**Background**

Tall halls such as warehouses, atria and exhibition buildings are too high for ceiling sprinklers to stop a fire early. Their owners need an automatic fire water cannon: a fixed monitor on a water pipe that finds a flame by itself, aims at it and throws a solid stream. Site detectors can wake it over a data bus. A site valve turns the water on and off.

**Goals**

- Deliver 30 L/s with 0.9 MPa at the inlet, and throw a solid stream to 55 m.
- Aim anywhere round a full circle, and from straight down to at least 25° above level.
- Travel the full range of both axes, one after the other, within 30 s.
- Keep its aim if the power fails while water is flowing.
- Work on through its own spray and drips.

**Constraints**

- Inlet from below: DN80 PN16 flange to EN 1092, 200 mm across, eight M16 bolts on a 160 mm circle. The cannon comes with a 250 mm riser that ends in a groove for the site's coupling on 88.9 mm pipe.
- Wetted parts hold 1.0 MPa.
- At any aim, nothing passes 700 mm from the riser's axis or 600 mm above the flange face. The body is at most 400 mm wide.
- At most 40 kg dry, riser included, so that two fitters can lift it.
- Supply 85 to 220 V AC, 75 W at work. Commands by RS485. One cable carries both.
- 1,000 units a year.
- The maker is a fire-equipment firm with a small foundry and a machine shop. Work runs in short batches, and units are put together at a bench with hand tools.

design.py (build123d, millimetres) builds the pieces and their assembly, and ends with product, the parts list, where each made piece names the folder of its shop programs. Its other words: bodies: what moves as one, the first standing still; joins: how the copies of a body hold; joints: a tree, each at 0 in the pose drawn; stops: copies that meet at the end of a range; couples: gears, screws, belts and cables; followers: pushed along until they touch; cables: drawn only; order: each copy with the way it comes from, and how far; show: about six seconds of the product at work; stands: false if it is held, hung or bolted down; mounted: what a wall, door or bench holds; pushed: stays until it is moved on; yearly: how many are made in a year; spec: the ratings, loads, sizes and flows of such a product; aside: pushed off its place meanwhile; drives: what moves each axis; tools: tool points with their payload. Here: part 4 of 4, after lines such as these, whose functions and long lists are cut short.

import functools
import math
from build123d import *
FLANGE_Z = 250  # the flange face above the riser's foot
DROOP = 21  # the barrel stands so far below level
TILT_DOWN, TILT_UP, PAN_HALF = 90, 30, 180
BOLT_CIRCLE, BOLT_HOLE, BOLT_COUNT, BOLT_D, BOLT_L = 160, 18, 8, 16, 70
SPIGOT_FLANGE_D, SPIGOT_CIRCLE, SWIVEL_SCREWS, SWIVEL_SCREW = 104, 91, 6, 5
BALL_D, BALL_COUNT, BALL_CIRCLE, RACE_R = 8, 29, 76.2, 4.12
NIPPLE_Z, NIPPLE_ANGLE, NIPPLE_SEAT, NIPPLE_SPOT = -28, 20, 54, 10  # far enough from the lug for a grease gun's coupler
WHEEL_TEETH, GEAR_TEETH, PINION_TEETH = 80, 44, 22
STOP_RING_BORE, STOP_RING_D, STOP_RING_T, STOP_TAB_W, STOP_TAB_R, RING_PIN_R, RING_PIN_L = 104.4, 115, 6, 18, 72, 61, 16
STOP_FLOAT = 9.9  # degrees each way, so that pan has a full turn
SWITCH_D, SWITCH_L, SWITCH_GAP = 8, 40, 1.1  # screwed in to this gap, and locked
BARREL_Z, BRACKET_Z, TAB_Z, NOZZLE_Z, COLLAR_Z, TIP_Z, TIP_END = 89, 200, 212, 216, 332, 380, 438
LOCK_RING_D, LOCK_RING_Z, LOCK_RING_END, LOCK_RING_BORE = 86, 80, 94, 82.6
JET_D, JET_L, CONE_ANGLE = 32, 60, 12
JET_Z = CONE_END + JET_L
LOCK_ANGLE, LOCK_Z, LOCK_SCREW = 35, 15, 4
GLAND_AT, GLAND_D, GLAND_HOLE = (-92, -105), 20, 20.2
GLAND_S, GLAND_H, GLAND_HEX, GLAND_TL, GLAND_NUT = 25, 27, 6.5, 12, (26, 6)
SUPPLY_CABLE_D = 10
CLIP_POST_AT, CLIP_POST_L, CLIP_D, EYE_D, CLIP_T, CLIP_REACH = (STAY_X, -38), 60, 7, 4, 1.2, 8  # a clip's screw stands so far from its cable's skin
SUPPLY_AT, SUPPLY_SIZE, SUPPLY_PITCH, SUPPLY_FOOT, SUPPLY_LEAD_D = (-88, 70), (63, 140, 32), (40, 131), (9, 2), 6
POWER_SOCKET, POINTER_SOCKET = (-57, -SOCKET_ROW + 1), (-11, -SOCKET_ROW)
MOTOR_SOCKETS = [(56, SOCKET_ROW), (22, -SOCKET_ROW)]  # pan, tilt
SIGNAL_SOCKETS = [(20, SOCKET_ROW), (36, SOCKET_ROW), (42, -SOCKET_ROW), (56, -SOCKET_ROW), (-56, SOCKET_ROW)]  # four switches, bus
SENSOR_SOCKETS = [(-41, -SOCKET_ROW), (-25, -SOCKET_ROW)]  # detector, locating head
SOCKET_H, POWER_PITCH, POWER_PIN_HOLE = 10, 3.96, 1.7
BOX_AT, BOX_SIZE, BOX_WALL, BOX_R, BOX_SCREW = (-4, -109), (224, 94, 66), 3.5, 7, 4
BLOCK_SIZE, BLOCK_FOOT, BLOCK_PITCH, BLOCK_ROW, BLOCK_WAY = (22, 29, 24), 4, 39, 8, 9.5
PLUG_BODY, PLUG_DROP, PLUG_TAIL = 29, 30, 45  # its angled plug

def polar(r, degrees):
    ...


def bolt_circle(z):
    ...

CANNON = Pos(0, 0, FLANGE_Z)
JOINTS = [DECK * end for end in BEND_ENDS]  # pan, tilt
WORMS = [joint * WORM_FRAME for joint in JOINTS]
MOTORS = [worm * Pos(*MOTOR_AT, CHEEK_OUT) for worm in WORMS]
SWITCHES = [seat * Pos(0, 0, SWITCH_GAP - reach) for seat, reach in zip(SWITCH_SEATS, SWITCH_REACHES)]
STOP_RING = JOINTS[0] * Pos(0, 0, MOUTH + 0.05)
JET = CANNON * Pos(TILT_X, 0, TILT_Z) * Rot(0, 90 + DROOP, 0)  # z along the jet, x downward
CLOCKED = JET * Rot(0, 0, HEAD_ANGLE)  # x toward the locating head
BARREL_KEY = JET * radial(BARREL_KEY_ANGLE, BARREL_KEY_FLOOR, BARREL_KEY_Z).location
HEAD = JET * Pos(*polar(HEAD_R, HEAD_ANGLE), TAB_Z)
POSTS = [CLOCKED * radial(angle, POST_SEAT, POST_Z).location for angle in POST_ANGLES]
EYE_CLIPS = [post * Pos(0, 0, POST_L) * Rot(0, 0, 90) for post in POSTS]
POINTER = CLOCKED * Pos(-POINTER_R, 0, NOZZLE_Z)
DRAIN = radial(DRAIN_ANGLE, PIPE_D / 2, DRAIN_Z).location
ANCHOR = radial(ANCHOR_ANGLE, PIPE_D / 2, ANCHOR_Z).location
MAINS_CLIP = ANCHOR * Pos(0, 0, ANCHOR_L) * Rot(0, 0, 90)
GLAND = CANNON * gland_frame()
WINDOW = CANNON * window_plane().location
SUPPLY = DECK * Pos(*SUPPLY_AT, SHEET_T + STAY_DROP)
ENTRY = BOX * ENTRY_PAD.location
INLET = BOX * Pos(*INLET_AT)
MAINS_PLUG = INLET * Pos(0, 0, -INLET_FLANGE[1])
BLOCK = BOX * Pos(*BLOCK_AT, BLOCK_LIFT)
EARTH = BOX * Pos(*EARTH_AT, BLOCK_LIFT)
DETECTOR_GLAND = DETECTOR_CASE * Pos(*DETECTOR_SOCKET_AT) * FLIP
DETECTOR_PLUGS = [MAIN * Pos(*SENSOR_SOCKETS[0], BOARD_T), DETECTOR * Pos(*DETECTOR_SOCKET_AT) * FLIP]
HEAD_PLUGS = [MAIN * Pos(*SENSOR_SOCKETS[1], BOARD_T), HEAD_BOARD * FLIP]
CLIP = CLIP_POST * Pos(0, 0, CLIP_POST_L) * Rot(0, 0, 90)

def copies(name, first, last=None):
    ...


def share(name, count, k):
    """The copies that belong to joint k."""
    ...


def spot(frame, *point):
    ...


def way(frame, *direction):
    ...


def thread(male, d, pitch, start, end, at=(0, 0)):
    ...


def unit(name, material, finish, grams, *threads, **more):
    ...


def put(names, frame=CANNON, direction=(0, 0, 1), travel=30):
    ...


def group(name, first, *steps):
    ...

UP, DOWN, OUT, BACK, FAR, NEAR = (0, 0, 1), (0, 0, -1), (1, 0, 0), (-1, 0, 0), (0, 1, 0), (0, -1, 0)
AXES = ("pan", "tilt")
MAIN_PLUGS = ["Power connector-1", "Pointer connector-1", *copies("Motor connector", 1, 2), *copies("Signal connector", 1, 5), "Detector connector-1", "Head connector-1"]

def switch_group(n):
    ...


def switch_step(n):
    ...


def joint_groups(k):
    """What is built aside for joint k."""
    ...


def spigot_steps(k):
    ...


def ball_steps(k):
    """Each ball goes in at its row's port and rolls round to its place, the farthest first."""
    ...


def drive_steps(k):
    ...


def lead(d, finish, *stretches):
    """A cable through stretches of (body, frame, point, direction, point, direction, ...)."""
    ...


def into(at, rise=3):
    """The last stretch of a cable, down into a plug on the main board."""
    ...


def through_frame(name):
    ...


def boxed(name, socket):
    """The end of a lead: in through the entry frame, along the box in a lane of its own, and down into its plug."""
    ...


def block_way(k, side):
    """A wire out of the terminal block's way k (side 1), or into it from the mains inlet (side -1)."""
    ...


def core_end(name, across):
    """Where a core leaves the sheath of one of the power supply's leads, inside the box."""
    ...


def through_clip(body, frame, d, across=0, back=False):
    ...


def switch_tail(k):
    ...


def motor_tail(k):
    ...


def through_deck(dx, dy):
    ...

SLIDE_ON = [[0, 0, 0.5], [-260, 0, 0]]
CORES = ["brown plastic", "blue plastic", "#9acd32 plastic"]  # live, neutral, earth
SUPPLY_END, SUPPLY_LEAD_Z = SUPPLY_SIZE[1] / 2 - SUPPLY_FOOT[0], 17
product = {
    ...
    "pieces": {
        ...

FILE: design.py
        "Head connector": unit("JST PH 4-way header with keyed plug, 2 A", "PA6 V0", "white plastic", 0.5),
        "Cover screw": {"bought": "ISO7380 M4x16", "material": "stainless steel 304", "finish": "blackened steel"},
        "Window": unit("sapphire window 48 x 2", "glass", "#3a3040 glass", 14),
        "Supply gland": unit("nylon cable gland M20 x 1.5, long thread, 10 mm cable", "PA6", "black plastic", 13, thread(True, GLAND_D, 1.5, 0, -GLAND_TL)),
        "Gland nut": unit("gland locknut M20 x 1.5, nylon", "PA6", "black plastic", 2, thread(False, GLAND_D, 1.5, 0, GLAND_NUT[1])),
    },
    "bodies": {  # the balls roll round at half the swivel's speed, but are listed with their sleeves
        "base": ["Base-1", "Riser-1"],
        "pan": [name for piece, count in {
            "Bend": 1, "Drive housing": 2, "Spigot": 2, "Spigot screw": 12, "Pilot seal": 2, "Dust ring": 2, "Swivel seal": 2, "Backup ring": 2, "Stop pin": 2,
            "Bearing outer ring": 4, "Shim": 2, "Bearing cap": 1, "Cap screw": 8, "Motor plate": 2, "Plate screw": 8, "Motor": 2, "Motor screw": 8, "Limit switch": 4, "Thin nut": 4,
            "Worm case": 4, "Ear screw": 8, "Ear nut": 8, "Case screw": 4, "Gear cover": 2, "Gear cover screw": 4,
            "Carrier stay": 1, "Stay standoff": 7, "Stay screw": 4, "Clip post": 1, "Cable clip": 1, "Clip screw": 1,
            "Carrier": 1, "Carrier screw": 4, "Cover rail": 1, "Clinch nut": 10, "Sheet screw": 4, "Grommet": 1, "Power supply": 1, "Supply screw": 4,
            "Electronics box": 1, "Lid gasket": 1, "Box lid": 1, "Lid screw": 8, "Box screw": 4, "Entry frame": 1, "Entry screw": 4, "Mains inlet": 1, "Mains plug": 1, "Terminal block": 1, "Block screw": 2,
            "Earth stud": 1, "Earth lug": 1, "Earth lock washer": 1, "Earth nut": 1, "Main board": 1, "Detector case": 1, "Detector standoff": 2, "Detector board": 1, "Board screw": 8,
            "Power connector": 1, "Pointer connector": 1, "Motor connector": 2, "Signal connector": 5, "Detector connector": 2, "Head connector": 1,
            "Near cover": 1, "Far cover": 1, "Cover screw": 8, "Window": 1, "Supply gland": 1, "Gland nut": 2}.items() for name in copies(piece, 1, count)] + ["Head gland-2"],
        "barrel": ["Sleeve-2", "Face seal-2", "Grease nipple-2", "Relief valve-2", "Key-2", "Worm wheel-2", "Switch cam-2", "Lug-2", "Lug-3", "Thin nut-5", "Head connector-2",
                   *share("Sleeve screw", SWIVEL_SCREWS, 1), *share("Ball", 2 * BALL_COUNT, 1), *[name for piece in ("Loading plug", "Plug screw", "Cam screw") for name in share(piece, 2, 1)],
                   *[name for piece, count in {
                       "Elbow": 1, "Spout seal": 1, "Lock ring": 1, "Barrel key": 1, "Barrel": 1, "Barrel seal": 1, "Vane tube": 1, "Vane": 4,
                       "Nozzle": 1, "Collar": 1, "Collar screw": 2, "Nozzle tip": 1, "Tip ring": 1, "Sight key": 1, "Head bracket": 1,
                       "Pointer tab": 1, "Pointer": 1, "Cable post": 2, "Cable eye": 2, "Eye screw": 2, "Head body": 1, "Head screw": 2, "Head gland": 1, "Head standoff": 6, "Head board": 1,
                       "Head board screw": 2, "Head seal": 1, "Head tube": 1, "Lock screw": 1, "Slit mask": 2, "Head window": 1, "Head cap": 1}.items() for name in copies(piece, 1, count)]],
        "stop ring": ["Stop ring-1", "Ring pin-1"],
        **{f"{axis} worm": [f"Worm-{k + 1}", f"Gear-{k + 1}", f"Set screw-{k + 3}", *share("Bearing inner ring", 2, k)] for k, axis in enumerate(AXES)},
        **{f"{axis} rotor": [f"Motor shaft-{k + 1}", f"Pinion-{k + 1}", f"Set screw-{k + 1}"] for k, axis in enumerate(AXES)},
    },
    "joins": [
        *[[name, "Riser-1", "weld"] for name in ("Companion flange-1", "Drain socket-1", "Anchor boss-1")],  # fillet welds all round
        # The lugs are pressed in with retaining compound, since their holes are reamed before the races are hardened.
        *[[f"Lug-{i}", f"Sleeve-{k}", join] for i, k in ((1, 1), (2, 2), (3, 2)) for join in ("press", "glue")], ["Ring pin-1", "Stop ring-1", "press"],
        *[[pin, "Drive housing-2", "press"] for pin in copies("Stop pin", 1, 2)],
        *[[ring, f"Worm-{k + 1}", "press"] for k in (0, 1) for ring in share("Bearing inner ring", 2, k)],
        *[[f"Vane-{i}", f"Vane-{j}", "weld"] for i in (1, 2) for j in (3, 4)],  # tacked at the crossings
        *[[vane, "Vane tube-1", "weld"] for vane in copies("Vane", 1, 4)],  # and at both ends of the tube
        ["Vane tube-1", "Barrel-1", "press"],  # home on its ledge, on jointing compound
        *[[name, "Carrier-1", "press"] for name in (*copies("Clinch nut", 1, 6), *copies("Stay standoff", 1, 7))],
        *[[name, "Cover rail-1", "press"] for name in copies("Clinch nut", 7, 10)],
        *[[name, "Main board-1", "solder"] for name in MAIN_PLUGS],  # the headers; each is drawn as one with its plug, which pulls out
        ["Detector connector-2", "Detector board-1", "solder"], ["Head connector-2", "Head board-1", "solder"],
        ["Window-1", "Detector case-1", "glue"], ["Head window-1", "Head cap-1", "glue"],  # silicone, which also seals them
        # Thread locker locks and seals the threads in swivels, drives, barrel, head and detector.
    ],
    "joints": [
        {"name": "pan", "type": "hinge", "on": "base", "moves": "pan", "at": spot(JOINTS[0], 0, 0, NIPPLE_Z), "axis": UP, "range": [-PAN_HALF, PAN_HALF]},
        {"name": "tilt", "type": "hinge", "on": "pan", "moves": "barrel", "at": spot(JOINTS[1], 0, 0, NIPPLE_Z), "axis": NEAR, "range": [DROOP - TILT_DOWN, DROOP + TILT_UP]},
        {"name": "stop ring", "type": "hinge", "on": "pan", "moves": "stop ring", "at": spot(STOP_RING, 0, 0, STOP_RING_T / 2), "axis": UP, "range": [-STOP_FLOAT, STOP_FLOAT]},
        *[{"name": f"{axis} {name}", "type": "hinge", "on": "pan", "moves": f"{axis} {name}", "at": spot(frame, 0, 0, 0), "axis": way(frame, *UP)}
          for k, axis in enumerate(AXES) for name, frame in (("worm", WORMS[k]), ("rotor", MOTORS[k]))],
    ],
    # The switches touch nothing. Tilt: both see the cam in mid-range and one goes off 4 degrees before each end, so their state tells the way home.
    # Pan: the first switch changes at the cam's edges, at 34 and at 180 degrees either way. The second tells which half of its float the stop ring
    #   is in; beyond 175 degrees the lug holds the ring in that end's half. Homing drives away from the end that the ring points to, so it always
    #   meets an edge before a stop, and at the edge of 180 the ring tells which end that is.
    # Hard stops bear the stalled drive: lugs on stop pins 1.2 degrees beyond the tilt range, and lug, ring and boss 4 degrees beyond the pan range.
    "stops": [{"joint": "stop ring", "at": side * STOP_FLOAT, "between": ["Stop ring-1", "Drive housing-1"]} for side in (-1, 1)],
    "couples": [couple for k, axis in enumerate(AXES) for couple in (
        {"follows": f"{axis} worm", "drive": axis, "ratio": WHEEL_TEETH, "between": [f"Worm-{k + 1}", f"Worm wheel-{k + 1}"]},
        {"follows": f"{axis} rotor", "drive": f"{axis} worm", "ratio": -GEAR_TEETH / PINION_TEETH, "between": [f"Pinion-{k + 1}", f"Gear-{k + 1}"]})],
    "followers": [{"joint": "stop ring", "between": ["Ring pin-1", "Lug-1"], "pushed": True}],
    # 0.75 N m running and 1.3 N m at low speed, 160 to 1, 44 % through the greased worm; the wheel's flanks bear 230 MPa rated and 310 at the peak
    "drives": [{"joint": axis, "by": [f"Motor-{k + 1}", f"Motor shaft-{k + 1}"], "rated": 50, "peak": 90, "speed": speed, "brake": False} for k, (axis, speed) in enumerate(zip(AXES, (20, 15)))],
    "tools": [{"on": "Nozzle-1", "at": spot(JET, 0, 0, JET_Z), "payload_kg": 1}],  # the water in barrel and nozzle
    # Mains: 85 to 220 V AC, 1.7 A at most, from the field box, whose stop button cuts it and so both drives. The supply cable (live, neutral, earth,
    #   and a screened RS485 pair with its signal ground) is gripped on the riser and in the cover, and plugs into the sealed box. There live goes
    #   through its fuse to the potted power supply, earth to the box's stud and the supply's case. Barrel and base carry only 5 V.
    # 24 V: power supply, 4.2 A, to the main board's J1 and its 5 A fuse. It feeds an H-bridge for each motor phase (chopped at 2.8 A, J2 pan and
    #   J3 tilt) and the four limit switches (J4 to J7).
    # 5 V: converter on the main board, 0.5 A: controller, RS485 transceiver (J8), detector board (J9), locating head (J10), pointer (J11).
    # The leads of motors, switches, detector, locating head and pointer are sheathed, with all of their cores inside. The entry frame and the clips
    #   open, so each unit is changed with its lead and plug.
    # No encoders or fan: steps are counted from the switches, and the box gives off the board's 7 W through its walls.
    # The detector sees a cone of 100 degrees; the site's other detectors wake the cannon over the bus. The site's valve starts and stops the water.
    "cables": [
        # The supply cable climbs the riser to its clip. From there 410 hang free to the gland, and swing half a turn each way under the flange:
        # too short a length to sag to the coupling or stray into the jet. The loop inside lets the near cover come off.
        lead(SUPPLY_CABLE_D, "black rubber", ("base", CANNON, (-78, 0, 2 - FLANGE_Z), UP), through_clip("base", MAINS_CLIP, SUPPLY_CABLE_D, back=True),
             ("base", CANNON, (-70, -38, -144), (-0.15, -1, 0.1), (-78, -132, -155), (0, -1, 0)), ("pan", CANNON, (-76, -176, -104), UP, (-88, -120, -20), (-0.15, 0.5, 0.85)),
             ("pan", GLAND, (0, 0, GLAND_H), DOWN, (0, 0, -GLAND_TL), DOWN),
             ("pan", CANNON, (-60, -106, 120), OUT, (0, -112, 112), OUT, (33, -118, 144), UP, (0, -124, 177), BACK), ("pan", MAINS_PLUG, (PLUG_TAIL, 0, -PLUG_DROP), BACK)),
        *[lead(2, CORES[k], ("pan", INLET, (0, 4 * (k - 1), GLAND_TL), UP), ("pan", BLOCK, (-23, (k - 1) * BLOCK_WAY, BLOCK_SIZE[2] + 2), UP), block_way(k, -1)) for k in range(3)],
        lead(4, "grey plastic", ("pan", INLET, (-5, 0, GLAND_TL), UP), ("pan", CANNON, (-84, -104, 241), (1, 1, 0), (-47, -86, 247), OUT), into(SIGNAL_SOCKETS[4], 1)),
        *[lead(2, CORES[k], block_way(k, 1), ("pan", CANNON, (-62 - 3 * k, -106 + 6 * k, 264), (-0.6, 1, 0)), ("pan", ENTRY, (4 - 2 * k, -11, -2 * BOX_WALL), UP)) for k in range(3)],
        lead(2, CORES[2], block_way(2, 1), ("pan", CANNON, (-55, -95, 250), DOWN), ("pan", EARTH, (30, 0, 2.5), BACK, (16.5, 0, 2.5), BACK)),
        lead(SUPPLY_LEAD_D, "black rubber", ("pan", SUPPLY, (12, -SUPPLY_END, SUPPLY_LEAD_Z), NEAR), through_frame("mains")),
        lead(SUPPLY_LEAD_D, "black rubber", ("pan", SUPPLY, (0, SUPPLY_END, SUPPLY_LEAD_Z), FAR, (19, SUPPLY_END + 19, SUPPLY_LEAD_Z), OUT, (38, SUPPLY_END, SUPPLY_LEAD_Z), NEAR,
                                             (38, -SUPPLY_END, SUPPLY_LEAD_Z), NEAR), through_frame("24 V")),
        *[lead(2, finish, core_end("24 V", -side), ("pan", CANNON, (-44 + side, -100, 240), NEAR), into((POWER_SOCKET[0] - side * POWER_PITCH / 2, POWER_SOCKET[1]), 1))
          for side, finish in ((-1, "black plastic"), (1, "red plastic"))],
        lead(4, "black rubber", motor_tail(0), ("pan", CANNON, (-98, 56, 120), (-1, 0, 0.6), (-112, 36, 140), (0, -1, 0.5), (-110, -8, 172), (0, -1, 0.9)), through_deck(1, -3.5),
             ("pan", CANNON, (-96, -29, 248), (1, -0.5, 0)), *boxed("pan motor", MOTOR_SOCKETS[0])),
        lead(3, "black rubber", switch_tail(0), ("pan", CANNON, (-117, 22, 180), NEAR, (-115, -5, 187), (0, -1, 0.5)), through_deck(-3, 1),
             ("pan", CANNON, (-103, -30, 246), (1, -0.6, 0.3)), *boxed("switch 1", SIGNAL_SOCKETS[0])),
        lead(3, "black rubber", switch_tail(1), ("pan", CANNON, (-68, -20, 253), (-0.3, -1, 0)), *boxed("switch 2", SIGNAL_SOCKETS[1])),
        lead(4, "black rubber", motor_tail(1), ("pan", CANNON, (68.5, -16, 205), NEAR, (68, -36, 223), (0, -0.5, 1), (46, -48, 249), BACK, (-55, -32, 258), BACK), *boxed("tilt motor", MOTOR_SOCKETS[1])),
        lead(3, "black rubber", switch_tail(2), ("pan", CANNON, (5, 48, 303), (-1, -0.5, 0), (-56, 0, 276), (-0.4, -1, -0.5)), *boxed("switch 3", SIGNAL_SOCKETS[2])),
        lead(3, "black rubber", switch_tail(3), ("pan", CANNON, (38, 53, 229), (0, -1, 0.7), (40, 42, 262), UP, (5, 38, 300), (-1, -0.5, 0), (-48, -6, 274), (-0.4, -1, -0.5)), *boxed("switch 4", SIGNAL_SOCKETS[3])),
        lead(4, "grey plastic", ("pan", DETECTOR_PLUGS[1], (0, 0, SOCKET_H), UP), ("pan", DETECTOR_GLAND, (0, 0, 22), UP),
             ("pan", CANNON, (90, -54, 276), BACK, (-76, -24, 266), (-1, 0, -0.2)), *boxed("detector", SENSOR_SOCKETS[0])),
        lead(4, "black rubber", ("barrel", HEAD_PLUGS[1], (0, 0, SOCKET_H), UP), ("barrel", HEAD, (0, 0, 4), DOWN, (0, 0, -26), DOWN), ("barrel", JET, (0, 66, 160), (-1, -0.6, -0.5)),
             through_clip("barrel", EYE_CLIPS[1], EYE_D), ("barrel", JET, (-52, 8, 84), (0.1, -0.6, -1), (-42, -18, 40), (0.3, -0.4, -1), (-16, -36, 6), (0.5, -1, -0.5), (-8, -57, 0), (0.2, -1, -0.3)),
             ("pan", CANNON, (132, -72, 263), BACK), through_clip("pan", CLIP, CLIP_D, 1.5), ("pan", CANNON, (-70, -27, 262), BACK), *boxed("head", SENSOR_SOCKETS[1])),
        lead(3, "black rubber", ("barrel", POINTER, (0, 0, -10), DOWN), through_clip("barrel", EYE_CLIPS[0], EYE_D),
             ("barrel", JET, (-42, -32, 88), (-0.3, 0.4, -1), (-38, -28, 44), (0.3, -0.3, -1), (-8, -40, 9), (0.6, -1, -0.3), (4, -60, 2), NEAR),
             ("pan", CANNON, (132, -77, 258), BACK), through_clip("pan", CLIP, CLIP_D, -2), ("pan", CANNON, (-65, -33, 263), BACK), *boxed("pointer", POINTER_SOCKET)),
    ],
    "order": [
        *joint_groups(0), *joint_groups(1), *map(switch_group, (1, 2, 3, 4)),
        group("stop ring", "Stop ring-1", put("Ring pin-1", CANNON, DOWN)),
        group("tilt housing", "Drive housing-2", put(copies("Stop pin", 1, 2), JOINTS[1], DOWN)),
        group("bend", "Bend-1", *spigot_steps(0), *spigot_steps(1)),
        group("elbow", "Elbow-1", put("Face seal-2", JOINTS[1]), put("@tilt sleeve", JOINTS[1]), put(share("Sleeve screw", SWIVEL_SCREWS, 1), JOINTS[1], UP, 55)),
        group("straightener", "Vane-1", {"put": ["Vane-2"], "from": way(JET, *UP), "travel": 80}, put(copies("Vane", 3, 4), JET, UP, 80), put("Vane tube-1", JET, UP, 80)),
        group("head board", "Head board-1", put("Head connector-2", JET, DOWN)),
        group("head cap", "Head cap-1", put("Head window-1", JET, DOWN)),
        group("locating head", "Head body-1", put("Head gland-1", JET, DOWN), put("Head seal-1", JET), put(copies("Head standoff", 1, 2), JET), put("@head board", JET),
              put(copies("Head standoff", 3, 4), JET), put("Slit mask-1", JET), put(copies("Head standoff", 5, 6), JET), put("Slit mask-2", JET), put(copies("Head board screw", 1, 2), JET),
              put("Head tube-1", JET, UP, 70), put("Lock screw-1", HEAD, (*polar(1, LOCK_ANGLE), 0)), put("@head cap", JET),
              put("Head bracket-1", JET, DOWN), put(copies("Head screw", 1, 2), JET, DOWN)),
        group("pointer", "Pointer tab-1", put("Pointer-1", JET), put("Thin nut-5", JET, DOWN)),
        group("tip", "Nozzle tip-1", put("Tip ring-1", JET, DOWN, 70)),
        group("barrel", "Barrel-1", put("@straightener", JET, DOWN, 115), put("Sight key-1", CLOCKED, OUT),
              put("@locating head", JET, UP, 60), put("@pointer", JET, UP, 45), put("Barrel seal-1", JET, UP, 40), put("Nozzle-1", JET, UP, 40), put("Collar-1", JET, UP, 70),
              put(copies("Collar screw", 1), CLOCKED, OUT), put(copies("Collar screw", 2), CLOCKED, BACK), put("@tip", JET)),
        group("main board", "Main board-1", put(MAIN_PLUGS)),
        group("box", "Electronics box-1", put("Mains inlet-1", CANNON, DOWN), put("Gland nut-2"), put("Earth stud-1"), put("Earth lug-1"), put("Earth lock washer-1"), put("Earth nut-1"),
              put("Terminal block-1", travel=60), put(copies("Block screw", 1, 2), travel=60), put("@main board", travel=60), put(copies("Board screw", 1, 6), travel=60)),
        group("detector board", "Detector board-1", put("Detector connector-2", WINDOW, DOWN)),
        group("detector", "Detector case-1", put("Head gland-2", WINDOW, DOWN), put(copies("Detector standoff", 1, 2), WINDOW), put("@detector board", WINDOW),
              put(copies("Board screw", 7, 8), WINDOW), put("Window-1", WINDOW)),
        group("cover rail", "Cover rail-1", put(copies("Clinch nut", 7, 10), CANNON, FAR)),
        group("carrier", "Carrier-1", put(copies("Clinch nut", 1, 4), CANNON, NEAR, 10), put(copies("Clinch nut", 5, 6), CANNON, FAR, 10),
              put(copies("Stay standoff", 1, 3)), put(copies("Stay standoff", 4, 7), CANNON, DOWN), put("Grommet-1"),
              put("@cover rail", CANNON, NEAR), put(copies("Sheet screw", 1, 2), CANNON, NEAR), put("@detector", WINDOW), put(copies("Sheet screw", 3, 4), WINDOW, DOWN, 15),
              put("@box", travel=60), put(copies("Box screw", 1, 4), CANNON, DOWN)),
        group("near cover", "Near cover-1", put("Supply gland-1", GLAND), put("Gland nut-1", GLAND, DOWN, 15)),
        group("riser", "Riser-1", put("Companion flange-1", CANNON, UP, 40), put("Drain socket-1", DRAIN), put("Anchor boss-1", ANCHOR), put("Drain plug-1", DRAIN)),

        {"put": ["Base-1"]}, put("Face seal-1"), put("@pan sleeve"), put(share("Sleeve screw", SWIVEL_SCREWS, 0), CANNON, UP, 55),
        put("@stop ring"), put("@bend", CANNON, UP, 70), *ball_steps(0),
        put("@elbow", JOINTS[1], DOWN, 70), *ball_steps(1),
        *drive_steps(0), *drive_steps(1), switch_step(1), switch_step(3),
        {"put": ["@switch 4"], "path": [[SWITCH_L * v for v in way(SWITCHES[3], *UP)], [0, 12, 0], [0, 0, -35], [0, 120, 0]]},  # from under the bend
        put("Lock ring-1", JET, UP, 45), put("Spout seal-1", JET, UP, 15), put("@barrel", JET, UP, 40),
        {**put("Barrel key-1", BARREL_KEY), "aside": {"Lock ring-1": [(LOCK_RING_END - BARREL_Z) * v for v in way(JET, *DOWN)]}},  # with the ring run back
        *[put(f"{name}-{k + 1}", post) for k, post in enumerate(POSTS) for name in ("Cable post", "Cable eye", "Eye screw")],
        {"put": ["@carrier"], "path": SLIDE_ON}, put(copies("Carrier screw", 1, 4)), switch_step(2), put("Clip post-1"), put(copies("Stay screw", 1, 4), CANNON, DOWN, 15),
        put("Cable clip-1"), put("Clip screw-1"), put("Entry frame-1", travel=60), put(copies("Entry screw", 1, 4), ENTRY, UP, 22), put("Power supply-1"), put(copies("Supply screw", 1, 4)),
        put("Lid gasket-1"), put("Box lid-1"), put(copies("Lid screw", 1, 8)), put("Mains plug-1", CANNON, DOWN),
        put("Far cover-1", CANNON, FAR, 180), put(copies("Cover screw", 5, 8), CANNON, FAR), put("@near cover", CANNON, NEAR, 180), put(copies("Cover screw", 1, 4), CANNON, NEAR),
        put("Gasket-1", CANNON, DOWN), put("@riser", CANNON, DOWN),  # on site the cannon is lowered onto the riser
        *[put(f"Flange washer-{BOLT_COUNT + k + 1}", CANNON * place, OUT, 45) for k, place in enumerate(bolt_circle(0))],
        *[put(f"Flange nut-{k + 1}", CANNON * place, OUT, 45) for k, place in enumerate(bolt_circle(0))],
        put(copies("Flange washer", 1, BOLT_COUNT), CANNON, DOWN), put(copies("Flange bolt", 1, BOLT_COUNT), CANNON, DOWN, 80), put("Mains clip-1", ANCHOR), put("Clip screw-2", ANCHOR),
    ],
    # The search sweeps the sector that woke the cannon at up to three tilts, one fan of the pan slit apart.
    "show": [
        {"move": {"pan": 120}, "seconds": 1.2}, {"move": {"tilt": DROOP}, "seconds": 0.3}, {"move": {"pan": -70}, "seconds": 2}, {"move": {"tilt": -55}, "seconds": 1.2},
        {"move": {"tilt": 25}, "seconds": 1}, {"move": {"pan": -40}, "seconds": 0.6}, {"move": {"pan": 0}, "seconds": 0.5}, {"move": {"tilt": 0}, "seconds": 0.4}],
    "stands": False,
    "mounted": ["Riser-1"],
    "spec": {
        "grams": 33000,
        "size": [680, 350, 400 + FLANGE_Z],
        "volts": 220, "watts": 75,
        "mates": [["Base-1", "PCD 160"]],
        "loads": [{"on": "Nozzle-1", "newtons": 1270, "way": way(JET, *DOWN), "at": spot(JET, 0, 0, JET_Z)},
                  *[{"in": name, "bar": 10} for name in ("Base-1", "Bend-1", "Elbow-1", "Barrel-1", "Nozzle-1")]],
        "flows": [{"of": "water", "bar": 10, "in": [0, 0, 5], "out": spot(JET, 0, 0, JET_Z - 3), "bore": JET_D - 1}],
    },
}
